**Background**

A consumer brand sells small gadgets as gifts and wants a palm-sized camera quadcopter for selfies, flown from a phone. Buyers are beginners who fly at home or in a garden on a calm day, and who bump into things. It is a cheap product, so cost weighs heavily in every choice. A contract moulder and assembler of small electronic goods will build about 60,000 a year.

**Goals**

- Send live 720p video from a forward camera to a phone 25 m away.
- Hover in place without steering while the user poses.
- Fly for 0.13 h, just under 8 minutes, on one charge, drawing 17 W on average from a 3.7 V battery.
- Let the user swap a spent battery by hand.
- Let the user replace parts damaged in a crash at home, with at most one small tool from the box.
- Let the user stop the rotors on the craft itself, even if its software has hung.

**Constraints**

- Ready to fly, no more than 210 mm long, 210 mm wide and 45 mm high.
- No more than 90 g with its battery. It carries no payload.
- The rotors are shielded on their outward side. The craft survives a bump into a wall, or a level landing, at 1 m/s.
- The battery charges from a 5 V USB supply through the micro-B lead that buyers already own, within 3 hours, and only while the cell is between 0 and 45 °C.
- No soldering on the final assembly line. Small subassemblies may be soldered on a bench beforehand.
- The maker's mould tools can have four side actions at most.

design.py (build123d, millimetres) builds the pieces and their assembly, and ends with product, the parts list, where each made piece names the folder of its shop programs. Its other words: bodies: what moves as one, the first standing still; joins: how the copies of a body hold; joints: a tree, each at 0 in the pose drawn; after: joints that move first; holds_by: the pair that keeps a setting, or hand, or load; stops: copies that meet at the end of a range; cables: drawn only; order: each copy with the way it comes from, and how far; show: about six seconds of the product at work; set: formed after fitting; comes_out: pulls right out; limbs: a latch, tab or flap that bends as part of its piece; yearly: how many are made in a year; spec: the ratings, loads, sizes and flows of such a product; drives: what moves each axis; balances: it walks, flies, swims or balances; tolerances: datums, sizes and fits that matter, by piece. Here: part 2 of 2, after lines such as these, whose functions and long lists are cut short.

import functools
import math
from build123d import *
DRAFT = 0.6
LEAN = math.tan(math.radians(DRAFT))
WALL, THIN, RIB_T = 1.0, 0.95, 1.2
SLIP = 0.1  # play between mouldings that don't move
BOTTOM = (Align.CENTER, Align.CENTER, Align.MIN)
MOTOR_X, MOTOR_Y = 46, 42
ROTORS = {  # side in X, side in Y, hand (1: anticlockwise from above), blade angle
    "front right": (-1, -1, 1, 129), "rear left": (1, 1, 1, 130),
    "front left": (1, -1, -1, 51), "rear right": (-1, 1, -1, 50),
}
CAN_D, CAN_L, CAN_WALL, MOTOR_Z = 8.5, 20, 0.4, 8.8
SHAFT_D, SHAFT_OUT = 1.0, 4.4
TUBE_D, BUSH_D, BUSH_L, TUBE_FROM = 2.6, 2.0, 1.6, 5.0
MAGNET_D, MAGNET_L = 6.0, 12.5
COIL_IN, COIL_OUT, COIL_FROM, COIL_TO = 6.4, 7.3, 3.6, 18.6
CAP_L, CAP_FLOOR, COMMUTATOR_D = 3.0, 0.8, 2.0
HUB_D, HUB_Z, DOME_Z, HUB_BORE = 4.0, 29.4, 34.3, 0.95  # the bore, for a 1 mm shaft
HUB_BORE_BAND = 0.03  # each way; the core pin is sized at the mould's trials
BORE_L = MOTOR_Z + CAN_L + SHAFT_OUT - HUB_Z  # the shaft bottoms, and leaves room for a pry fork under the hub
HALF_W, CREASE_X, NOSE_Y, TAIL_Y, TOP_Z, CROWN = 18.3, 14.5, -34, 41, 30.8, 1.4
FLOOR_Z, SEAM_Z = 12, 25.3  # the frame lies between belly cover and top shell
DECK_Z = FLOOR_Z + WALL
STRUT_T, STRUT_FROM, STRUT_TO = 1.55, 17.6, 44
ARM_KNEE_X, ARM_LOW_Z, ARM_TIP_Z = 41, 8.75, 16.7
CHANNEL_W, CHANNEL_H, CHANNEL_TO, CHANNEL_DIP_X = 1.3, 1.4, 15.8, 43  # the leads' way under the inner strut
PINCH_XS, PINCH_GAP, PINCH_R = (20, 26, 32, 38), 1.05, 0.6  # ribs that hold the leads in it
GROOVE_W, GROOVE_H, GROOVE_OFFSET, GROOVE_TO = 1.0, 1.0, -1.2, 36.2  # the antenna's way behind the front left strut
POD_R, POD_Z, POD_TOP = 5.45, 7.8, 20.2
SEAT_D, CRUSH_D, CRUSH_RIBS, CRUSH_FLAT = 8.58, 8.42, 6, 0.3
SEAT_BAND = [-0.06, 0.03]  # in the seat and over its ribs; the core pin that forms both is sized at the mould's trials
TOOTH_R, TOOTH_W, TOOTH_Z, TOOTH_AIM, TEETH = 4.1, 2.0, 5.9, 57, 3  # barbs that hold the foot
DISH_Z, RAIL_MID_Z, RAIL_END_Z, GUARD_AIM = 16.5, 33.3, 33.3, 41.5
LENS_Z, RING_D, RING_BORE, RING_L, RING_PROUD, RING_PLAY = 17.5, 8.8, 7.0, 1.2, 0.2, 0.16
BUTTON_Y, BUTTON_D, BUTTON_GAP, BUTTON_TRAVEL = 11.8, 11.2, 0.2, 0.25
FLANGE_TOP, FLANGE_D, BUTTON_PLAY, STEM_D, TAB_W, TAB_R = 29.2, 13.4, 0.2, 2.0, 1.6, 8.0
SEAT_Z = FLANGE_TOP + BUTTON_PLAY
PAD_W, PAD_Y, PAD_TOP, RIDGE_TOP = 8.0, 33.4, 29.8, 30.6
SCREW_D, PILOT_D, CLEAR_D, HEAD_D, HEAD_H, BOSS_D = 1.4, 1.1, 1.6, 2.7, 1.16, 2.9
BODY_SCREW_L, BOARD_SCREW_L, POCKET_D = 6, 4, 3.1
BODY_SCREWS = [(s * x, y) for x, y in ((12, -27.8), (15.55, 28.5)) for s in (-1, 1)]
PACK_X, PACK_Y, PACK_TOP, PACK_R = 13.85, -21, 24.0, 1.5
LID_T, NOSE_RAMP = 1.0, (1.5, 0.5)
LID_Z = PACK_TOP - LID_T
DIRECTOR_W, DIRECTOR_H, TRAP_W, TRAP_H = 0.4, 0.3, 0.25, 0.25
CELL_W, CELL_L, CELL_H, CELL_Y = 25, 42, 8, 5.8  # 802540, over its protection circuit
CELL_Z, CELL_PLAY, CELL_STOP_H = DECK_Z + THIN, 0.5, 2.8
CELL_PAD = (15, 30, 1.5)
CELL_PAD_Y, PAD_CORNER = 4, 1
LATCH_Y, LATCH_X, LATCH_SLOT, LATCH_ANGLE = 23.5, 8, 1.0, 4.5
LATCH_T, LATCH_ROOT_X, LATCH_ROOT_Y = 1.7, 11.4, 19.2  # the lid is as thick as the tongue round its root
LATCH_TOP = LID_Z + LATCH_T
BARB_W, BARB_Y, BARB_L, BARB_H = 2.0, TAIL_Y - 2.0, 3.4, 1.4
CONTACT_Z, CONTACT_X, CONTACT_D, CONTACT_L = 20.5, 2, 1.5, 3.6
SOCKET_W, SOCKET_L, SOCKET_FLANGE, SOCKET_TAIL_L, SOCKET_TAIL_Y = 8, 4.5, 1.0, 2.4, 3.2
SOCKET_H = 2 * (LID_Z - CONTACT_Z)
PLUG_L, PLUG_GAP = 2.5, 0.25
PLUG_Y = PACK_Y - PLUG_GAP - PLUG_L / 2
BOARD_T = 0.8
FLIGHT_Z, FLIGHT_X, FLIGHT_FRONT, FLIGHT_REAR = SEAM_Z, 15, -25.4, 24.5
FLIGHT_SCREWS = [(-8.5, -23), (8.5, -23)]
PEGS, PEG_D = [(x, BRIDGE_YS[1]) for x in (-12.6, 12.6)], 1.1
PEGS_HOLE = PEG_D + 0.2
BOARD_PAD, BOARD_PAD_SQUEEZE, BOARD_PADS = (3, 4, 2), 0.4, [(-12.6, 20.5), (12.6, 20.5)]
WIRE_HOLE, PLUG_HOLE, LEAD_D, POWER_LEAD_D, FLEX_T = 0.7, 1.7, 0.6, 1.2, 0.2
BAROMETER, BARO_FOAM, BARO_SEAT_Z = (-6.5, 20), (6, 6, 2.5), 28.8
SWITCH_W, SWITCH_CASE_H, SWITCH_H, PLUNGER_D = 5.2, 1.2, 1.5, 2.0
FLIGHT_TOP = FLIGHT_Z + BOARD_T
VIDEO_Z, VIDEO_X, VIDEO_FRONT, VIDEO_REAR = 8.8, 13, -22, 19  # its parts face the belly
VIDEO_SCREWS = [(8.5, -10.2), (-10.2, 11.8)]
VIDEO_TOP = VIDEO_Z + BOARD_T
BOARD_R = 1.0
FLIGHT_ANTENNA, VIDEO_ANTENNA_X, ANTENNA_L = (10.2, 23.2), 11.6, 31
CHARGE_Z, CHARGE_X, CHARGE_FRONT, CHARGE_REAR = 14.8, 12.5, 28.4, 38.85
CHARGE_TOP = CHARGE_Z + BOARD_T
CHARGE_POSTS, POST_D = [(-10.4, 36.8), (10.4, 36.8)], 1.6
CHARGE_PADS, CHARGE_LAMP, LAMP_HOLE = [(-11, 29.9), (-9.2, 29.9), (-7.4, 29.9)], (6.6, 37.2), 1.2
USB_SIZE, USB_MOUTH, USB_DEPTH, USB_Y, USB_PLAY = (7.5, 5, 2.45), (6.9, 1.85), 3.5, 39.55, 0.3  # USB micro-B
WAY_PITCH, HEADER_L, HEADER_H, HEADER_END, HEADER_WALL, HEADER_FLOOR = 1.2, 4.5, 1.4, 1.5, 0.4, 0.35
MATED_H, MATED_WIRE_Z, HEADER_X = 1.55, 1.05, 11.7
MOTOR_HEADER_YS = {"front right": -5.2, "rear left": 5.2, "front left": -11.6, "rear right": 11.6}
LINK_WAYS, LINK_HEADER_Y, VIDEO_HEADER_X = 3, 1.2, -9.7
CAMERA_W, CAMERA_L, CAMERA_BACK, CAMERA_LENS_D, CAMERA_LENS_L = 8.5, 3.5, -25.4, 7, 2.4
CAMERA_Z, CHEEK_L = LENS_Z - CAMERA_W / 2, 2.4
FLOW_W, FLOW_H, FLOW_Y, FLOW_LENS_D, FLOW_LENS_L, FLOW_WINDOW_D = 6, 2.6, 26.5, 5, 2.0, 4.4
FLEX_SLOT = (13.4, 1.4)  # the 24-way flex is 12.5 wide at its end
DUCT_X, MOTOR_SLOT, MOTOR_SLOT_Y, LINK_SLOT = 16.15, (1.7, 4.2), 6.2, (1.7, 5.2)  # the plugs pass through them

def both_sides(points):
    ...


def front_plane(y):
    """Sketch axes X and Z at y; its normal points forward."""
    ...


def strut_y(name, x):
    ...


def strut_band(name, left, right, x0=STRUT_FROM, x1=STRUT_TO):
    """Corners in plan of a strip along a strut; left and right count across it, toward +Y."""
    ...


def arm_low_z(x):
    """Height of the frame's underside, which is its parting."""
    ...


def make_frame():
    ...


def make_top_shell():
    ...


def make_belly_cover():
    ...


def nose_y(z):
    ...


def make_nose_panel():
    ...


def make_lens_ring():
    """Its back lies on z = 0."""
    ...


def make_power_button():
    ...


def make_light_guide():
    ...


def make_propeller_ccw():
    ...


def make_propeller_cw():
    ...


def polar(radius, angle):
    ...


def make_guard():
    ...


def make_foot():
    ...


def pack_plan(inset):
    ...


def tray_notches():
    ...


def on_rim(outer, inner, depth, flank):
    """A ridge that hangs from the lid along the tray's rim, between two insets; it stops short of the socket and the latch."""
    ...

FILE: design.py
def flash_trap(overrun=0.0):
    """The rebate in the rim's inner edge that takes the weld's melt."""
    return on_rim(THIN - TRAP_W, THIN + overrun, TRAP_H, 0)


def charge_windows(reach):
    """The openings for the USB plug and the charge lamp in the tray's tail."""
    with BuildPart() as windows:
        with BuildSketch(front_plane(USB_Y - 0.4)):
            with Locations((0, CHARGE_TOP + USB_SIZE[2] / 2)):
                RectangleRounded(USB_SIZE[0] + 2 * USB_PLAY, USB_SIZE[2] + 2 * USB_PLAY, 0.8)
            with Locations((CHARGE_LAMP[0], CHARGE_TOP + LAMP_HOLE / 2)):
                Circle(LAMP_HOLE / 2)
        extrude(amount=-reach)
    return windows.part


def make_battery_tray():
    notches, windows, trap = tray_notches(), charge_windows(3), flash_trap(SLIP)
    outer, inner, rim = pack_plan(0), pack_plan(THIN), Plane.XY.offset(LID_Z)
    wall_y, cheek_x = PACK_Y + THIN, SOCKET_W / 2 + SLIP
    with BuildPart() as tray:
        extrude(rim * outer, amount=DECK_Z - LID_Z, taper=DRAFT)
        extrude(rim * inner, amount=CELL_Z - LID_Z, taper=DRAFT, mode=Mode.SUBTRACT)
        # Cheeks that take the socket's flange
        with BuildSketch(Plane.XY.offset(CELL_Z)):
            with Locations((cheek_x, wall_y - 0.3)):
                Rectangle(SOCKET_FLANGE + 1.2, SOCKET_FLANGE + 1.65, align=(Align.MIN, Align.MIN))
                Rectangle(SOCKET_FLANGE, SOCKET_FLANGE + 0.55, align=(Align.MIN, Align.MIN), mode=Mode.SUBTRACT)
            mirror(about=Plane.YZ)
        extrude(amount=LID_Z - CELL_Z - 1, taper=DRAFT)
        # The cell's stops, of which the rear one also holds the charge board, and that board's rests
        with BuildSketch(Plane.XY.offset(CELL_Z)):
            with Locations((0, CELL_Y + CELL_L / 2 + CELL_PLAY)):
                Rectangle(CELL_W - 6, THIN, align=(Align.CENTER, Align.MIN))
            with Locations(*[(side * (CELL_W / 2 - 1.8), wall_y - 0.3) for side in (-1, 1)]):
                Rectangle(THIN, CELL_Y - CELL_L / 2 - CELL_PLAY - wall_y + 0.3, align=(Align.CENTER, Align.MIN))
        extrude(amount=CELL_STOP_H)
        with BuildSketch(Plane.XY.offset(CELL_Z)):
            with Locations(*CHARGE_POSTS, (0, CHARGE_POSTS[0][1]), (0, CHARGE_FRONT + POST_D)):
                Circle(POST_D / 2)
        extrude(amount=CHARGE_Z - CELL_Z)
        # Notches for the socket and for the latch's stroke, the charge port, and a lead-in under the nose
        add([notches, windows, trap], mode=Mode.SUBTRACT)
        with BuildSketch(Plane.YZ):
            Polygon((PACK_Y, DECK_Z), (PACK_Y + WALL, DECK_Z), (PACK_Y, DECK_Z + NOSE_RAMP[1]), align=None)
        extrude(amount=PACK_X, both=True, mode=Mode.SUBTRACT)
    return tray.part


@functools.cache
def lid_plate():
    plan, rim = pack_plan(0), Plane.XY.offset(LID_Z)
    pad_l, post_h = TAIL_Y - 0.3 - PAD_Y, LID_Z - CHARGE_TOP - SLIP / 2
    with BuildPart() as lid:
        extrude(rim * plan, amount=LATCH_T)
        # It is thin where it runs under the roof, and its nose has a lead-in
        with BuildSketch(Plane.YZ):
            Polygon((PACK_Y, PACK_TOP - NOSE_RAMP[1]), (PACK_Y + NOSE_RAMP[0], PACK_TOP), (LATCH_ROOT_Y, PACK_TOP), (LATCH_ROOT_Y + NOSE_RAMP[0], LATCH_TOP),
                    (PACK_Y, LATCH_TOP), align=None)
        extrude(amount=PACK_X, both=True, mode=Mode.SUBTRACT)
        with Locations(*[(side * (LATCH_ROOT_X + 2), 0, PACK_TOP) for side in (-1, 1)]):
            Box(4, 2 * TAIL_Y, LATCH_T, align=BOTTOM, mode=Mode.SUBTRACT)
        # Two slots free the latch's tongue; ribs locate the lid in the tray, and two posts hold the charge board down
        with BuildSketch(rim):
            with Locations((0, LATCH_Y)):
                with GridLocations(2 * LATCH_X + LATCH_SLOT, 1, 2, 1):
                    RectangleRounded(LATCH_SLOT, 30, 0.4, align=(Align.CENTER, Align.MIN))
        extrude(amount=LATCH_T, mode=Mode.SUBTRACT)
        with BuildSketch(rim):
            with Locations((0, PACK_Y + THIN + SLIP / 2 + 0.6)):
                with GridLocations(2 * (PACK_X - THIN) - LID_T - SLIP, 1, 2, 1):
                    Rectangle(LID_T, TAIL_Y - PACK_Y - 4.2, align=(Align.CENTER, Align.MIN))
        extrude(amount=-THIN)
        with Locations(*[(x, y, LID_Z - post_h) for x, y in CHARGE_POSTS]):
            Cone(POST_D / 2 - post_h * LEAN, POST_D / 2, post_h, align=BOTTOM)
        # Thumb pad with its ridge, cored from below
        with BuildSketch(Plane.XY.offset(LATCH_TOP)):
            with Locations((0, PAD_Y + pad_l / 2)):
                RectangleRounded(PAD_W, pad_l, 1)
        extrude(amount=RIDGE_TOP - LATCH_TOP, taper=DRAFT)
        with Locations((0, PAD_Y + pad_l - 1.1, PAD_TOP)):
            Box(2 * PAD_W, 2 * pad_l, 3, align=(Align.CENTER, Align.MAX, Align.MIN), mode=Mode.SUBTRACT)
        with BuildSketch(rim):
            with Locations((0, PAD_Y + pad_l / 2)):
                RectangleRounded(PAD_W - 2 * LID_T, pad_l - 2 * LID_T, 0.4)
        extrude(amount=PAD_TOP - LID_T - LID_Z, taper=DRAFT, mode=Mode.SUBTRACT)
        # Barbs that catch behind the shell's tail
        for x in (-LATCH_X, LATCH_X - BARB_W):
            with BuildSketch(Plane.YZ.offset(x)):
                with Locations((BARB_Y, LATCH_TOP)):
                    Polygon((-BARB_L, 0), (0, 0), (0, BARB_H), (-0.6, BARB_H), align=None)
            extrude(amount=BARB_W)
    return lid.part


def make_battery_lid(moulded=False):
    """As moulded it has an energy director; the weld melts that down into the tray's flash trap."""
    land = (THIN - TRAP_W) / 2
    plate, ridge = lid_plate(), on_rim(land - DIRECTOR_W / 2, land + DIRECTOR_W / 2, DIRECTOR_H, 30) if moulded else flash_trap()
    with BuildPart() as lid:
        add(plate)
        add(ridge)
    return lid.part


def foam_pad(width, length, thickness):
    with BuildPart() as pad:
        with BuildSketch():
            RectangleRounded(width, length, PAD_CORNER)
        extrude(amount=thickness)
    return pad.part


def make_cell_pad():
    return foam_pad(*CELL_PAD)


def make_barometer_foam():
    return foam_pad(*BARO_FOAM)


def make_board_pad():
    return foam_pad(*BOARD_PAD)


def make_cell():
    with BuildPart() as cell:
        Box(CELL_W, CELL_L, CELL_H, align=BOTTOM)
        fillet(cell.edges().filter_by(Axis.Y), 1.5)
    return cell.part


def make_battery_socket():
    """Its mouth lies at y = 0, its contacts at z = 0; their springs are not drawn"""
    with BuildPart() as socket:
        Box(SOCKET_W, SOCKET_L, SOCKET_H, align=(Align.CENTER, Align.MIN, Align.CENTER))
        with Locations((0, THIN + SLIP, 0)):
            Box(SOCKET_W + 2 * SOCKET_FLANGE, SOCKET_FLANGE, SOCKET_H, align=(Align.CENTER, Align.MIN, Align.CENTER))
        with Locations(*[(x, SOCKET_TAIL_Y, -SOCKET_H / 2 - SOCKET_TAIL_L) for x in (-CONTACT_X, CONTACT_X)]):  # solder cups, clear of the pouch
            Cylinder(CONTACT_D / 2, SOCKET_TAIL_L, align=BOTTOM)
        with Locations(Plane.XZ):
            with GridLocations(2 * CONTACT_X, 1, 2, 1):
                CounterSinkHole(CONTACT_D / 2 + 0.02, CONTACT_D / 2 + 0.4, CONTACT_L + 0.3)
    return socket.part


def make_battery_plug():
    """It hangs under the board, whose underside is z = 0."""
    drop = FLIGHT_Z - CONTACT_Z
    with BuildPart() as plug:
        Box(SOCKET_W, PLUG_L, drop + 2, align=(Align.CENTER, Align.CENTER, Align.MAX))
        with GridLocations(2 * CONTACT_X, 1, 2, 1):
            Cylinder(CONTACT_D / 2, BOARD_T + 0.7, align=BOTTOM)
        with BuildSketch(front_plane(PLUG_L / 2)):
            with Locations((-CONTACT_X, -drop), (CONTACT_X, -drop)):
                Circle(CONTACT_D / 2)
        extrude(amount=-CONTACT_L)
        chamfer(plug.edges().group_by(Axis.Y)[-1], 0.4)
    return plug.part


# ---------------------------------------------------------------- boards and cameras

FLIGHT_OUTLINE = both_sides([(FLIGHT_X, FLIGHT_FRONT), (FLIGHT_X, FLIGHT_REAR)])
VIDEO_OUTLINE = both_sides([(VIDEO_X, VIDEO_FRONT), (VIDEO_X, VIDEO_REAR)])
CHARGE_OUTLINE = both_sides([(CHARGE_X, CHARGE_FRONT), (CHARGE_X, CHARGE_REAR)])
MOTOR_HEADERS = {name: (sx * HEADER_X, MOTOR_HEADER_YS[name]) for name, (sx, *_) in ROTORS.items()}
LINK_HEADER, VIDEO_HEADER = (-HEADER_X, LINK_HEADER_Y), (VIDEO_HEADER_X, 0)
VIDEO_ANTENNA = (VIDEO_ANTENNA_X, round(-strut_band("outer", GROOVE_OFFSET, 0, VIDEO_ANTENNA_X)[0][1], 2))
PLUG_PADS = [(-CONTACT_X, PLUG_Y), (CONTACT_X, PLUG_Y)]


def board(outline, holes):
    with BuildPart() as blank:
        with BuildSketch() as plan:
            Polygon(*outline, align=None)
            fillet(plan.vertices(), BOARD_R)
            for diameter, places in holes:
                with Locations(*places):
                    Circle(diameter / 2, mode=Mode.SUBTRACT)
        extrude(amount=BOARD_T)
    return blank.part


def turned_over(x, y):
    """Where a place lies on the video board, which hangs upside down."""
    return -x, y


def make_flight_board():
    return board(FLIGHT_OUTLINE, [(CLEAR_D, FLIGHT_SCREWS), (PEGS_HOLE, PEGS), (PLUG_HOLE, PLUG_PADS), (WIRE_HOLE, [FLIGHT_ANTENNA])])


def make_video_board():
    return board(VIDEO_OUTLINE, [(CLEAR_D, [turned_over(*place) for place in VIDEO_SCREWS]), (WIRE_HOLE, [turned_over(*VIDEO_ANTENNA)])])


def make_charge_board():
    return board(CHARGE_OUTLINE, [(WIRE_HOLE, CHARGE_PADS)])


def make_charge_socket():
    """USB micro-B; its mouth lies at y = 0."""
    with BuildPart() as socket:
        Box(*USB_SIZE, align=(Align.CENTER, Align.MAX, Align.MIN))
        with BuildSketch(Plane.XZ) as mouth:
            with Locations((0, USB_SIZE[2] / 2)):
                Rectangle(*USB_MOUTH)
                chamfer(mouth.vertices().group_by(Axis.Y)[0], 0.7)
                with Locations((0, 0.3)):
                    Rectangle(5, 0.6, mode=Mode.SUBTRACT)
        extrude(amount=USB_DEPTH, mode=Mode.SUBTRACT)
    return socket.part


def make_switch_case():
    with BuildPart() as case:
        Box(SWITCH_W, SWITCH_W, SWITCH_CASE_H, align=BOTTOM)
        chamfer(case.edges().filter_by(Axis.Z), 0.8)
        with Locations((0, 0, SWITCH_CASE_H)):
            Hole(PLUNGER_D / 2 + 0.03, 0.5 + BUTTON_TRAVEL)
    return case.part


def make_switch_plunger():
    with BuildPart() as plunger:
        with Locations((0, 0, SWITCH_CASE_H - 0.5)):
            Cylinder(PLUNGER_D / 2, SWITCH_H - SWITCH_CASE_H + 0.5, align=BOTTOM)
    return plunger.part


def plug_plan(ways, play):
    """The outline of a Pico-EZmate plug; its leads leave toward +X, and its two ears let it in one way only."""
    length, width = HEADER_L - 2 * HEADER_WALL, (ways - 1) * WAY_PITCH + 2 * (HEADER_END - HEADER_WALL)
    with BuildSketch() as plan:
        Rectangle(length + play, width - 0.6 + play)
        with Locations((length / 2 - 0.5, 0)):
            Rectangle(1 + play, width + play)
    return plan.sketch


def header(ways):
    pocket = plug_plan(ways, -0.02)
    with BuildPart() as socket:
        Box(HEADER_L, (ways - 1) * WAY_PITCH + 2 * HEADER_END, HEADER_H, align=BOTTOM)
        extrude(Plane.XY.offset(HEADER_FLOOR) * pocket, amount=HEADER_H, mode=Mode.SUBTRACT)
        with Locations((HEADER_L / 2, 0, MATED_WIRE_Z - LEAD_D / 2 - SLIP / 2)):
            Box(3 * HEADER_WALL, ways * WAY_PITCH - 0.3, HEADER_H, align=BOTTOM, mode=Mode.SUBTRACT)
    return socket.part


def lead_plug(ways):
    plan = plug_plan(ways, 0)
    with BuildPart() as plug:
        extrude(Plane.XY.offset(HEADER_FLOOR) * plan, amount=MATED_H - HEADER_FLOOR)
    return plug.part


def make_motor_socket():
    return header(2)


def make_motor_plug():
    return lead_plug(2)


def make_link_socket():
    return header(LINK_WAYS)


def make_link_plug():
    return lead_plug(LINK_WAYS)


def antenna(*corners):
    """A quarter wave of wire, cut flush where it is soldered."""
    with BuildPart() as wire:
        with BuildLine():
            FilletPolyline((0, 0, 0), *corners, radius=1.2)
        with BuildSketch():
            Circle(LEAD_D / 2)
        sweep()
    return wire.part


def make_receiver_antenna():
    rise, back = BOARD_T + 1.3, 7.5
    return antenna((0, 0, rise), (0, back, rise), (back - ANTENNA_L + rise, back, rise))


def make_video_antenna():
    """It leaves the body at once and lies in the groove of the front left arm, clear of board and cell."""
    foot = Vector(*VIDEO_ANTENNA, VIDEO_Z)
    at = lambda x, z: Vector(x, -strut_band("outer", GROOVE_OFFSET, 0, x)[0][1], z) - foot
    in_groove = lambda x: at(x, arm_low_z(x) + GROOVE_H - LEAD_D / 2 - 0.06)
    corners = [Vector(0, 0, FLOOR_Z - 1 - VIDEO_Z), at(DUCT_X - 1.2, FLOOR_Z - 0.6), in_groove(STRUT_FROM - 0.6), in_groove(HALF_W + 0.2)]
    used = sum((b - a).length for a, b in zip([Vector(), *corners], corners))
    return antenna(*corners, corners[-1] + (in_groove(GROOVE_TO) - corners[-1]).normalized() * (ANTENNA_L - used))


def camera_module(width, height, lens_d, lens_l):
    """Sensor and square holder on z = 0, with the lens barrel above."""
    with BuildPart() as module:
        Box(width, width, height, align=BOTTOM)
        Cylinder(lens_d / 2, height + lens_l, align=BOTTOM)
        chamfer(module.edges().sort_by(Axis.Z)[-1], 0.3)
        with Locations((0, 0, height + lens_l - 0.4)):
            Cone(lens_d / 8, lens_d / 4, 0.4, align=BOTTOM, mode=Mode.SUBTRACT)
    return module.part


def make_front_camera():
    return camera_module(CAMERA_W, CAMERA_L, CAMERA_LENS_D, CAMERA_LENS_L)


def make_flow_camera():
    return camera_module(FLOW_W, FLOW_H, FLOW_LENS_D, FLOW_LENS_L)


# ---------------------------------------------------------------- motors and screws

def turned(*outline):
    """A round part from its (diameter, height) corners."""
    with BuildPart() as part:
        with BuildSketch(Plane.XZ):
            Polygon(*[(d / 2, z) for d, z in outline], align=None)
        revolve(axis=Axis.Z)
    return part.part


def make_motor_can():
    """Drawn can, with the tube that carries magnet and bearings."""
    bore, roof = CAN_D - 2 * CAN_WALL, CAN_L - CAN_WALL
    return turned((bore, 0), (CAN_D - 0.2, 0), (CAN_D, 0.1), (CAN_D, CAN_L - 0.3), (CAN_D - 0.6, CAN_L), (BUSH_D, CAN_L), (BUSH_D, TUBE_FROM),
                  (TUBE_D, TUBE_FROM), (TUBE_D, roof), (bore, roof))


def make_motor_magnet():
    return turned((TUBE_D, TUBE_FROM), (MAGNET_D, TUBE_FROM), (MAGNET_D, TUBE_FROM + MAGNET_L), (TUBE_D, TUBE_FROM + MAGNET_L))


def make_motor_bush():
    return turned((SHAFT_D + 0.04, 0), (BUSH_D, 0), (BUSH_D, BUSH_L), (SHAFT_D + 0.04, BUSH_L))


def make_motor_end_cap():
    """Thrust face and the two brushes beside the commutator."""
    bore = CAN_D - 2 * CAN_WALL
    cup = turned((0, 0), (bore, 0), (bore, CAP_L), (bore - 1.6, CAP_L), (bore - 1.6, CAP_FLOOR), (0, CAP_FLOOR))
    with BuildPart() as cap:
        add(cup)
        with Locations((0, 0, 1.6)):
            with GridLocations(COMMUTATOR_D + 0.24, 1, 2, 1):
                Box(0.2, bore - 1.4, 0.8, align=BOTTOM)
    return cap.part


def make_motor_rotor():
    """Shaft, commutator and cup-shaped coil."""
    tip, disc = CAN_L + SHAFT_OUT, COIL_FROM + 0.9
    return turned((0, CAP_FLOOR), (SHAFT_D, CAP_FLOOR), (SHAFT_D, 1.3), (COMMUTATOR_D, 1.3), (COMMUTATOR_D, COIL_FROM), (COIL_OUT, COIL_FROM),
                  (COIL_OUT, COIL_TO), (COIL_IN, COIL_TO), (COIL_IN, disc), (SHAFT_D, disc), (SHAFT_D, tip - 0.15), (SHAFT_D - 0.3, tip), (0, tip))


def make_screw(length):
    blank = turned((0, -length), (0.3, -length), (SCREW_D, 1.12 - length), (SCREW_D, 0), (HEAD_D, 0), (HEAD_D, 0.67), (1.9, HEAD_H), (0, HEAD_H))
    with BuildPart() as screw:
        add(blank)
        with BuildSketch(Plane.XY.offset(HEAD_H)):
            Rectangle(1.5, 0.35)
            Rectangle(0.35, 1.5)
        extrude(amount=-0.7, mode=Mode.SUBTRACT)
    return screw.part


# ---------------------------------------------------------------- leads

UP, DOWN, BACK, FORWARD = [0, 0, 1], [0, 0, -1], [0, 1, 0], [0, -1, 0]
LEAD_BEND = 3.2 * LEAD_D
LEAD_COLOURS = {1: ("white", "black"), -1: ("red", "blue")}  # plus and minus of an anticlockwise and of a clockwise motor


def cable(d, finish, *points, body="airframe"):
    return {"d": d, "finish": finish, "through": [[body, [round(v, 2) for v in at], [round(v, 3) for v in way]] for at, way in points]}


def over_board_edge(y):
    """The last of a lead's way, at +X: up the duct, over the flight board's edge and into its plug."""
    z = FLIGHT_TOP + MATED_WIRE_Z
    return [(Vector(DUCT_X, y, z - 2.5 * LEAD_BEND), Vector(UP)), (Vector(DUCT_X, y, z - LEAD_BEND), Vector(UP)),
            (Vector(DUCT_X - LEAD_BEND, y, z), Vector(-1, 0, 0)), (Vector(HEADER_X + HEADER_L / 2 - HEADER_WALL, y, z), Vector(-1, 0, 0))]


def motor_lead(name, k):
    """From the motor's tail through the foot, the channel and the duct to its plug; k = 0 is plus."""
    sx, sy, hand, _ = ROTORS[name]
    along, side = Vector(-1, strut_y("inner", 0) - strut_y("inner", 1)).normalized(), hand * (k - 0.5)
    at = lambda x, z: Vector(x, strut_y("inner", x), z) + Vector(along.Y, -along.X) * side * LEAD_D
    up, reach, mid = Vector(UP), -along.X * LEAD_BEND, CHANNEL_H / 2
    points = [(at(MOTOR_X + reach, MOTOR_Z), -up), (at(MOTOR_X, MOTOR_Z - LEAD_BEND), along), (at(MOTOR_X - 2, MOTOR_Z - 0.65), along + up * 0.25),
              (at(CHANNEL_DIP_X, MOTOR_Z - mid + 2 * SLIP), along + up * 0.1), (at(ARM_KNEE_X, ARM_LOW_Z + mid - SLIP), along + up * 0.25),
              (at(PINCH_XS[-1], arm_low_z(PINCH_XS[-1]) + mid), along + up * 0.1),
              (at(PINCH_XS[0], arm_low_z(PINCH_XS[0]) + mid), along + up * 0.1), (at(DUCT_X + reach, FLOOR_Z + mid), along),
              (at(DUCT_X, FLOOR_Z + mid + LEAD_BEND), up), *over_board_edge(sy * MOTOR_HEADER_YS[name] + side * WAY_PITCH)]
    return cable(LEAD_D, LEAD_COLOURS[hand][k] + " plastic", *[[(sx * v.X, sy * v.Y, v.Z) for v in point] for point in points])


def link_lead(k):
    """From the plug under the video board, up the right duct, to the plug on the flight board."""
    across, z, out = (1 - k) * WAY_PITCH, VIDEO_Z - MATED_WIRE_Z, Vector(1, 0, 0)
    points = [(Vector(HEADER_L / 2 - HEADER_WALL - VIDEO_HEADER_X, across, z), out), (Vector(VIDEO_X, across, z), out),
              (Vector(DUCT_X, across, FLOOR_Z - WALL), Vector(UP)), (Vector(DUCT_X, across, DECK_Z + WALL), Vector(UP)), *over_board_edge(LINK_HEADER_Y + across)]
    return cable(LEAD_D, ("red", "black", "yellow")[k] + " plastic", *[[(-v.X, v.Y, v.Z) for v in point] for point in points])


def power_lead(side):
    """From the far end of the cell's protection circuit to a solder cup of the socket."""
    y, z = CELL_Y - CELL_L / 2 - POWER_LEAD_D / 2, CONTACT_Z - SOCKET_H / 2 - SOCKET_TAIL_L + POWER_LEAD_D / 2
    return cable(POWER_LEAD_D, "red rubber" if side < 0 else "black rubber", ((side * (CELL_W / 2 - 3), y, z), (-side, -0.1, 0)),
                 ((side * (CONTACT_X + CONTACT_D / 4), PACK_Y + SOCKET_TAIL_Y + CONTACT_D / 4, z), (-side, -0.45, 0)), body="battery")


def charge_lead(k):
    """Plus, thermistor and minus: from the protection circuit over the cell, beside its pad, to the charge board."""
    (pad_x, pad_y), front, top = CHARGE_PADS[k], CELL_Y - CELL_L / 2, LID_Z - LEAD_D / 2 - 1.5 * SLIP
    x = -LATCH_X - LATCH_SLOT - (2 - k) * (LEAD_D + SLIP)
    return cable(LEAD_D, ("red", "white", "black")[k] + " plastic", ((x, front - LEAD_D / 2, CELL_Z + CELL_H / 2), (0, -0.4, 1)), ((x, front - 1, top - LEAD_BEND), UP),
                 ((x, front - 1 + LEAD_BEND, top), BACK), ((x, pad_y - LEAD_BEND, top), BACK), ((x, pad_y, top - LEAD_BEND), DOWN),
                 ((pad_x, pad_y, CHARGE_TOP + 0.4), DOWN), ((pad_x, pad_y, CHARGE_Z), DOWN), body="battery")


def flex(*points):
    return cable(FLEX_T, "#c8801e plastic", *[((0, y, z), way) for y, z, way in points])


if __name__ == "__main__":
    corners = [Pos(sx * MOTOR_X, sy * MOTOR_Y) for sx, sy, *_ in ROTORS.values()]
    motors = [corner * Pos(0, 0, MOTOR_Z) for corner in corners]
    blades = [corner * Rot(0, 0, angle) for corner, (*_, angle) in zip(corners, ROTORS.values())]
    outward = [corner * Rot(0, 0, sy * (90 - sx * (90 - GUARD_AIM))) for corner, (sx, sy, *_) in zip(corners, ROTORS.values())]
    can, magnet, bush, end_cap, rotor = make_motor_can(), make_motor_magnet(), make_motor_bush(), make_motor_end_cap(), make_motor_rotor()
    ccw, cw, guard, foot = make_propeller_ccw(), make_propeller_cw(), make_guard(), make_foot()
    body_screw, board_screw = make_screw(BODY_SCREW_L), make_screw(BOARD_SCREW_L)
    forward, flip, over = Rot(90, 0, 0), Rot(180, 0, 0), Rot(0, 180, 0)
    headers = [Pos(x, y, FLIGHT_TOP) * Rot(0, 0, 180 * (x < 0)) for x, y in MOTOR_HEADERS.values()]
    links = [Pos(*LINK_HEADER, FLIGHT_TOP) * Rot(0, 0, 180), Pos(*VIDEO_HEADER, VIDEO_Z) * over]
    motor_socket, motor_plug, link_socket, link_plug = make_motor_socket(), make_motor_plug(), make_link_socket(), make_link_plug()
    board_pad = make_board_pad()

    assembly = Compound(children=[
        make_frame(),  # Frame-1
        make_top_shell(),  # Top shell-1
        make_belly_cover(),  # Belly cover-1
        make_nose_panel(),  # Nose panel-1
        Pos(0, nose_y(LENS_Z) + RING_L - RING_PROUD, LENS_Z) * forward * make_lens_ring(),  # Lens ring-1
        Pos(0, BUTTON_Y) * make_power_button(),  # Power button-1
        make_light_guide(),  # Light guide-1
        *[place * can for place in motors],  # Motor can
        *[place * magnet for place in motors],  # Motor magnet
        *[place * Pos(0, 0, z) * bush for place in motors for z in (TUBE_FROM, CAN_L - BUSH_L)],  # Motor bearing
        *[place * end_cap for place in motors],  # Motor end cap
        *[place * rotor for place in motors],  # Motor rotor
        *[place * ccw for place in blades[:2]],  # Propeller CCW
        *[place * cw for place in blades[2:]],  # Propeller CW
        *[place * guard for place in outward],  # Guard
        *[place * foot for place in outward],  # Foot
        Pos(0, 0, FLIGHT_Z) * make_flight_board(),  # Flight board-1
        Pos(0, PLUG_Y, FLIGHT_Z) * make_battery_plug(),  # Battery plug-1
        Pos(0, BUTTON_Y, FLIGHT_TOP) * make_switch_case(),  # Power switch-1
        Pos(0, BUTTON_Y, FLIGHT_TOP) * make_switch_plunger(),  # Switch plunger-1
        Pos(*BAROMETER, BARO_SEAT_Z - BARO_FOAM[2]) * make_barometer_foam(),  # Barometer foam-1
        *[Pos(x, y, FLIGHT_TOP) * board_pad for x, y in BOARD_PADS],  # Board pad
        *[place * motor_socket for place in headers],  # Motor socket
        *[place * motor_plug for place in headers],  # Motor plug
        Pos(0, 0, VIDEO_TOP) * over * make_video_board(),  # Video board-1
        *[place * link_socket for place in links],  # Link socket
        *[place * link_plug for place in links],  # Link plug
        Pos(*FLIGHT_ANTENNA, FLIGHT_Z) * make_receiver_antenna(),  # Receiver antenna-1
        Pos(*VIDEO_ANTENNA, VIDEO_Z) * make_video_antenna(),  # Video antenna-1
        Pos(0, CAMERA_BACK, LENS_Z) * forward * make_front_camera(),  # Front camera-1
        Pos(0, FLOW_Y, FLOOR_Z) * flip * make_flow_camera(),  # Flow camera-1
        make_battery_tray(),  # Battery tray-1
        make_battery_lid(),  # Battery lid-1
        Pos(0, CELL_Y, CELL_Z) * make_cell(),  # Battery cell-1
        Pos(0, CELL_PAD_Y, LID_Z - CELL_PAD[2]) * make_cell_pad(),  # Cell pad-1
        Pos(0, PACK_Y, CONTACT_Z) * make_battery_socket(),  # Battery socket-1
        Pos(0, 0, CHARGE_Z) * make_charge_board(),  # Charge board-1
        Pos(0, USB_Y, CHARGE_TOP) * make_charge_socket(),  # Charge socket-1
        *[Pos(x, y, FLOOR_Z - WALL) * flip * body_screw for x, y in BODY_SCREWS],  # Body screw
        *[Pos(x, y, FLIGHT_TOP) * board_screw for x, y in FLIGHT_SCREWS],  # Board screw
        *[Pos(x, y, VIDEO_Z) * flip * board_screw for x, y in VIDEO_SCREWS],  # Board screw
    ])

MOTOR = "8520 coreless brushed motor 3.7 V 2 A 7 W, 8.5 x 20, from a set of two clockwise (red plus, blue) and two anticlockwise (white plus, black)"
SWITCH = "tactile switch Alps SKQGAKE010 5.2 x 5.2 x 1.5, 3.4 N"
BLACK = "#262626 plastic"
NUMBERS = {name: k + 1 for k, name in enumerate(ROTORS)}
PROPELLERS = dict(zip(ROTORS, ("Propeller CCW-1", "Propeller CCW-2", "Propeller CW-1", "Propeller CW-2")))
PACK = ["Battery tray-1", "Battery lid-1", "Battery cell-1", "Cell pad-1", "Battery socket-1", "Charge board-1", "Charge socket-1"]
MOTOR_SOCKETS, MOTOR_PLUGS = ([f"Motor {part}-{n}" for n in NUMBERS.values()] for part in ("socket", "plug"))
FLEX_Y, FLEX_Z, FLEX_BOW = CAMERA_BACK - FLEX_SLOT[1] / 2 - SLIP, VIDEO_Z - 0.8, 1.7
CREST = polar(CRUSH_D / 2, TOOTH_AIM + 180 / CRUSH_RIBS)  # of a crush rib, from the motor's axis
FLOW_FRONT, FLOW_FLEX_Z = FLOW_Y - FLOW_W / 2, FLOOR_Z - 0.6


def motor_parts(n):
    return [f"Motor {part}-{n}" for part in ("can", "magnet", "end cap", "rotor")] + [f"Motor bearing-{2 * n - k}" for k in (1, 0)]


product = {
    "name": "720p selfie quadcopter drone",
    "yearly": 60000,
    "pieces": {
        "Frame": {"folder": "frame", "material": "ABS", "finish": BLACK},
        "Top shell": {"folder": "top_shell", "material": "ABS", "finish": BLACK},
        "Belly cover": {"folder": "belly_cover", "material": "ABS", "finish": BLACK},
        "Nose panel": {"folder": "nose_panel", "material": "ABS", "finish": BLACK},
        "Lens ring": {"folder": "lens_ring", "material": "ABS", "finish": "#6a6a6a plastic"},
        "Power button": {"folder": "power_button", "material": "ABS", "finish": BLACK},
        "Light guide": {"folder": "light_guide", "material": "PC", "finish": "#303032 plastic"},
        "Propeller CCW": {"folder": "propeller_ccw", "material": "PP", "finish": "#303030 plastic"},
        "Propeller CW": {"folder": "propeller_cw", "material": "PP", "finish": "#303030 plastic"},
        "Guard": {"folder": "guard", "material": "PC", "finish": BLACK},
        "Foot": {"folder": "foot", "material": "TPE", "finish": "black rubber"},
        "Battery tray": {"folder": "battery_tray", "material": "ABS", "finish": BLACK},
        "Battery lid": {"folder": "battery_lid", "material": "ABS", "finish": BLACK, "set": True},
        "Cell pad": {"folder": "cell_pad", "material": "foam", "finish": "dark grey foam"},
        "Barometer foam": {"folder": "barometer_foam", "material": "foam", "finish": "dark grey foam"},
        "Board pad": {"folder": "board_pad", "material": "rubber EPDM", "finish": "black rubber"},
        "Flight board": {"folder": "flight_board", "material": "FR4", "finish": "green plastic"},
        "Video board": {"folder": "video_board", "material": "FR4", "finish": "green plastic"},
        "Charge board": {"folder": "charge_board", "material": "FR4", "finish": "green plastic"},
        "Motor can": {"bought": MOTOR, "material": "steel", "finish": "stainless steel", "grams": 1.8},
        "Motor magnet": {"bought": MOTOR, "material": "NdFeB", "finish": "dark grey paint", "grams": 2.0},
        "Motor bearing": {"bought": MOTOR, "material": "sintered bronze", "finish": "bronze", "grams": 0.03},
        "Motor end cap": {"bought": MOTOR, "material": "PA6", "finish": "white plastic", "grams": 0.14},
        "Motor rotor": {"bought": MOTOR, "material": "steel", "finish": "copper", "grams": 1.0},
        "Battery cell": {"bought": "lithium polymer cell 802540, 3.7 V 0.6 Ah 25 C, with protection circuit and thermistor", "finish": "aluminium", "grams": 16},
        "Battery socket": {"bought": "battery socket, 2 poles at 4 mm, 15 A", "material": "PA6", "finish": "white plastic", "grams": 0.4},
        "Battery plug": {"bought": "battery pin header, right angle, 2 poles at 4 mm, 15 A", "material": "brass", "finish": "black plastic", "grams": 0.4},
        "Charge socket": {"bought": "USB micro-B socket Molex 47346-0001, 5 V 1.8 A", "finish": "stainless steel", "grams": 0.2},
        "Motor socket": {"bought": "Molex Pico-EZmate header 78171-0002, 2 ways, 3 A", "material": "PA6", "finish": "black plastic", "grams": 0.03},
        "Motor plug": {"bought": "Molex Pico-EZmate plug 78172-0002, 2 ways, 3 A", "material": "PA6", "finish": "white plastic", "grams": 0.02},
        "Link socket": {"bought": "Molex Pico-EZmate header 78171-0003, 3 ways, 2 A", "material": "PA6", "finish": "black plastic", "grams": 0.04},
        "Link plug": {"bought": "Molex Pico-EZmate plug 78172-0003, 3 ways, 2 A", "material": "PA6", "finish": "white plastic", "grams": 0.03},
        "Receiver antenna": {"bought": "2.4 GHz wire antenna, 31 mm, bent twice", "material": "copper", "finish": "grey plastic", "grams": 0.04},
        "Video antenna": {"bought": "2.4 GHz wire antenna, 31 mm, bent to its groove", "material": "copper", "finish": "grey plastic", "grams": 0.04},
        "Power switch": {"bought": SWITCH, "finish": "stainless steel", "grams": 0.08},
        "Switch plunger": {"bought": SWITCH, "finish": "brass", "grams": 0.02},
        "Front camera": {"bought": "OV3660 camera module with JPEG encoder, 720p at 30 frames/s, 8.5 x 8.5 with lens and 24-way flex, 2.8 V 0.3 W", "finish": "black plastic", "grams": 0.8},
        "Flow camera": {"bought": "optical flow camera module 6 x 6 with lens and 8-way flex, 3.3 V 0.03 W", "finish": "black plastic", "grams": 0.3},
        "Body screw": {"bought": f"TAPPING {SCREW_D}x{BODY_SCREW_L}", "finish": "blackened steel"},
        "Board screw": {"bought": f"TAPPING {SCREW_D}x{BOARD_SCREW_L}"},
    },
    "bodies": {
        "airframe": ["Frame-1"],
        **{f"{name} rotor": [f"Motor rotor-{n}", PROPELLERS[name]] for name, n in NUMBERS.items()},
        "button": ["Power button-1", "Switch plunger-1"],
        "battery": PACK,
    },
    # glue is solvent cement on ring, panel and light guide; on cameras, cell, foams and pads it is double-sided tape
    # weld is ultrasonic: the lid's energy director melts down into the tray's rim
    # press at a plug is its header's friction lock
    # snap at a guard is a C-clip whose ends hook behind the pod's catches; at a foot, three barbs in its groove
    "joins": [
        *([f"Motor can-{n}", "Frame-1", "press"] for n in NUMBERS.values()),
        *([PROPELLERS[name], f"Motor rotor-{n}", "press"] for name, n in NUMBERS.items()),
        *([f"Guard-{n}", "Frame-1", "snap"] for n in NUMBERS.values()),
        *([f"Foot-{n}", "Frame-1", "snap"] for n in NUMBERS.values()),
        ["Lens ring-1", "Nose panel-1", "glue"],
        ["Nose panel-1", "Top shell-1", "glue"],
        ["Light guide-1", "Top shell-1", "glue"],
        ["Front camera-1", "Frame-1", "glue"],
        ["Flow camera-1", "Frame-1", "glue"],
        ["Barometer foam-1", "Top shell-1", "glue"],
        ["Battery plug-1", "Flight board-1", "solder"],
        ["Power switch-1", "Flight board-1", "solder"],
        ["Receiver antenna-1", "Flight board-1", "solder"],
        ["Video antenna-1", "Video board-1", "solder"],
        *([socket, "Flight board-1", "solder"] for socket in [*MOTOR_SOCKETS, "Link socket-1"]),
        ["Link socket-2", "Video board-1", "solder"],
        *([plug, socket, "press"] for plug, socket in zip(MOTOR_PLUGS, MOTOR_SOCKETS)),
        *([f"Link plug-{n}", f"Link socket-{n}", "press"] for n in (1, 2)),
        *([f"Board pad-{n}", "Flight board-1", "glue"] for n in (1, 2)),
        ["Charge socket-1", "Charge board-1", "solder"],
        ["Battery lid-1", "Battery tray-1", "weld"],
        ["Battery cell-1", "Battery tray-1", "glue"],
        ["Cell pad-1", "Battery lid-1", "glue"],
    ],
    "joints": [
        *({"name": name, "type": "hinge", "on": "airframe", "moves": f"{name} rotor", "at": [sx * MOTOR_X, sy * MOTOR_Y, HUB_Z], "axis": [0, 0, hand]}
          for name, (sx, sy, hand, _) in ROTORS.items()),
        {"name": "button", "type": "slide", "on": "airframe", "moves": "button", "at": [0, BUTTON_Y, SEAT_Z], "axis": DOWN, "range": [-BUTTON_PLAY, BUTTON_TRAVEL],
         "holds_by": ["Switch plunger-1", "Power switch-1"]},
        {"name": "battery", "type": "slide", "on": "airframe", "moves": "battery", "at": [0, 0, CONTACT_Z], "axis": [0, 1, 0], "range": [0, TAIL_Y - PACK_Y + 2],
         "comes_out": True, "after": {"latch": LATCH_ANGLE}, "holds_by": ["latch", "Top shell-1"]},
    ],
    "limbs": [{"name": "latch", "of": "Battery lid-1", "box": [[-LATCH_X - 0.3, LATCH_Y + 0.5, LID_Z - 0.2], [LATCH_X + 0.3, TAIL_Y + 1, RIDGE_TOP + 1]],
               "at": [0, LATCH_Y + 0.5, LID_Z + LATCH_T / 2], "axis": [-1, 0, 0], "range": [0, LATCH_ANGLE]}],
    "stops": [
        {"joint": "button", "at": -BUTTON_PLAY, "between": ["Power button-1", "Top shell-1"]},
        {"joint": "button", "at": BUTTON_TRAVEL, "between": ["Switch plunger-1", "Power switch-1"]},
        {"joint": "battery", "at": 0, "between": ["Battery tray-1", "Frame-1"]},
        {"joint": "latch", "at": LATCH_ANGLE, "between": ["latch", "Battery tray-1"]},
    ],
    # Direct drive. Hover: 15,400 rpm, 1.26 mN m, 1.47 A, 20.5 g a rotor. Full throttle: 20,000 rpm, 2.2 mN m, 2.4 A, 35 g. The peak is at the start.
    "drives": [{"joint": name, "by": [f"Motor can-{n}", f"Motor rotor-{n}"], "rated": 0.0018, "peak": 0.004, "speed": 20000 * 6, "brake": False} for name, n in NUMBERS.items()],
    "balances": True,
    # Rails: VBAT, 3.7 V from the cell (15 A), 5.0 A in a hover and 10.4 A at full throttle, through socket and plug (15 A) to the flight board.
    #   VMOT, 3.7 V 12 A at most, behind the motors' main switch (Q7); a resistor across Q7 (R32) keeps its capacitors charged.
    #   VSW, 3.7 V 0.8 A, behind the soft latch (Q5) that the power button works.
    #   +3V0, 50 mA, from VSW (U5), for controller, gyro, barometer and receiver.
    #   On the video board: +4V7, 0.4 A, stepped up from VSW (U3), which may sag to 2.5 V; +3V3, 520 mA, stepped down from that (U6);
    #   from +3V3, 350 mA for the Wi-Fi controller, +2V8 (60 mA, U4) and +1V5 (100 mA, U5) for the front camera, and 10 mA for the flow camera.
    #   In the pack: 5 V 0.3 A from the USB socket to the charger (U1), which reads the cell's thermistor and charges between 0 and 45 C only.
    # Motors: one low-side MOSFET each (Q1 to Q4, 5.7 A) over a shunt, 2.4 A at full throttle, by a pair of leads under the inner strut and a plug (3 A).
    #   A motor at rest could draw 4.3 A. The controller reads each shunt, holds each motor to 3 A, and stops all four if one stays there for 0.3 s.
    #   No brakes, encoders or fans.
    # Front camera: 24-way flex to J1 of the video board. Flow camera: 8-way flex to J2. Video board: three leads (VSW, ground, serial) to J3.
    # Stop: the button (SW1) clears a flip-flop (U6), which opens Q7 without the controller and keeps it open until the motors are armed anew.
    "cables": [
        *(motor_lead(name, k) for name in ROTORS for k in (0, 1)),
        *(link_lead(k) for k in range(LINK_WAYS)),
        *(power_lead(side) for side in (-1, 1)),
        *(charge_lead(k) for k in range(len(CHARGE_PADS))),
        flex((FLEX_Y, CAMERA_Z, DOWN), (FLEX_Y, FLOOR_Z, DOWN), (FLEX_Y - FLEX_BOW, FLEX_Z + FLEX_BOW, DOWN), (FLEX_Y, FLEX_Z, BACK), (VIDEO_FRONT + 2, FLEX_Z, BACK)),
        flex((FLOW_FRONT, FLOW_FLEX_Z, FORWARD), (FLOW_FRONT - 2, FLOW_FLEX_Z, FORWARD), (FLOW_FRONT - 2 - FLEX_BOW / 2, FLOW_FLEX_Z - FLEX_BOW / 2, DOWN),
             (FLOW_FRONT - 2, FLOW_FLEX_Z - FLEX_BOW, BACK), (FLOW_FRONT - 2 + FLEX_BOW / 2, FLEX_Z + FLEX_BOW / 2, DOWN), (FLOW_FRONT - 2, FLEX_Z, FORWARD),
             (VIDEO_REAR - 2, FLEX_Z, FORWARD)),
    ],
    "order": [
        {"put": ["Frame-1"]},
        # Each motor's plug goes ahead of it through the pod; its leads are pressed into the channel, and the plug comes up through the duct
        *({"put": motor_parts(n), "from": UP, "travel": 15} for n in NUMBERS.values()),
        {"put": ["Front camera-1"], "from": UP, "travel": 15},
        {"group": "video unit", "steps": [
            {"put": ["Video board-1"]},
            {"put": ["Link socket-2"], "from": DOWN, "travel": 5},
            {"put": ["Video antenna-1"], "from": UP, "travel": 5}]},
        {"put": ["@video unit"], "from": DOWN, "travel": 10},
        {"put": ["Board screw-3", "Board screw-4"], "from": DOWN, "travel": 10},
        # The video board's sockets face the open belly: both flex tails and the link are plugged in now
        {"put": ["Flow camera-1", "Link plug-2"], "from": DOWN, "travel": 10},
        {"group": "flight controller", "steps": [
            {"put": ["Flight board-1"]},
            {"put": ["Power switch-1", "Switch plunger-1"], "from": UP, "travel": 5},
            {"put": [*MOTOR_SOCKETS, "Link socket-1", "Receiver antenna-1", "Board pad-1", "Board pad-2"], "from": UP, "travel": 5},
            {"put": ["Battery plug-1"], "from": DOWN, "travel": 5}]},
        {"put": ["@flight controller"], "from": UP, "travel": 15},
        {"put": ["Board screw-1", "Board screw-2"], "from": UP, "travel": 10},
        {"put": [*MOTOR_PLUGS, "Link plug-1"], "from": UP, "travel": 5},
        {"group": "nose", "steps": [{"put": ["Nose panel-1"]}, {"put": ["Lens ring-1"], "from": [0, -1, 0], "travel": 5}]},
        {"group": "top", "steps": [
            {"put": ["Top shell-1"]},
            {"put": ["@nose"], "path": [[0, 1.6, 0], [0, 0, -25]]},
            {"put": ["Light guide-1", "Barometer foam-1"], "from": DOWN, "travel": 25},
            {"put": ["Power button-1"], "from": DOWN, "travel": 25}]},
        {"put": ["@top"], "from": UP, "travel": 30},
        {"put": ["Belly cover-1"], "from": DOWN, "travel": 12},
        {"put": [f"Body screw-{k + 1}" for k in range(len(BODY_SCREWS))], "from": DOWN, "travel": 14},
        {"put": [f"Foot-{n}" for n in NUMBERS.values()], "from": DOWN, "travel": 8},
        *({"put": [f"Guard-{NUMBERS[name]}"], "from": [sx * polar(1, GUARD_AIM)[0], sy * polar(1, GUARD_AIM)[1], 0], "travel": 15} for name, (sx, sy, *_) in ROTORS.items()),
        {"put": list(PROPELLERS.values()), "from": UP, "travel": 10},
        {"group": "lid", "steps": [{"put": ["Battery lid-1"]}, {"put": ["Cell pad-1"], "from": DOWN, "travel": 5}]},
        {"group": "charger", "steps": [{"put": ["Charge board-1"]}, {"put": ["Charge socket-1"], "from": UP, "travel": 5}]},
        # Socket and charger are soldered to the cell's leads on the bench, and go into the tray with it
        {"group": "pack", "steps": [
            {"put": ["Battery tray-1"]},
            {"put": ["Battery cell-1", "Battery socket-1", "@charger"], "from": UP, "travel": 14},
            {"put": ["@lid"], "from": UP, "travel": 12}]},
        {"put": ["@pack"], "from": [0, 1, 0], "travel": 65},
    ],
    "show": [
        {"move": {"button": BUTTON_TRAVEL}, "seconds": 0.4},
        {"move": {"button": 0}, "seconds": 0.3},
        {"light": True, "seconds": 0.3},
        {"move": dict.fromkeys(ROTORS, 540), "seconds": 1.5},
        {"move": dict.fromkeys(ROTORS, 3600), "seconds": 3.5, "steady": True},
    ],
    "tolerances": {
        "Frame": {"features": [{"at": [sx * (MOTOR_X + CREST[0]), sy * (MOTOR_Y + CREST[1]), (MOTOR_Z + POD_TOP) / 2], "size": SEAT_BAND} for sx, sy, *_ in ROTORS.values()]},
        **{name: {"features": [{"at": [0, 0, HUB_Z + BORE_L / 2], "d": HUB_BORE, "size": [-HUB_BORE_BAND, HUB_BORE_BAND]}]} for name in ("Propeller CCW", "Propeller CW")},
    },
    "spec": {"grams": 82, "volts": 3.7, "watts": 18.5, "run_hours": 0.12},
}
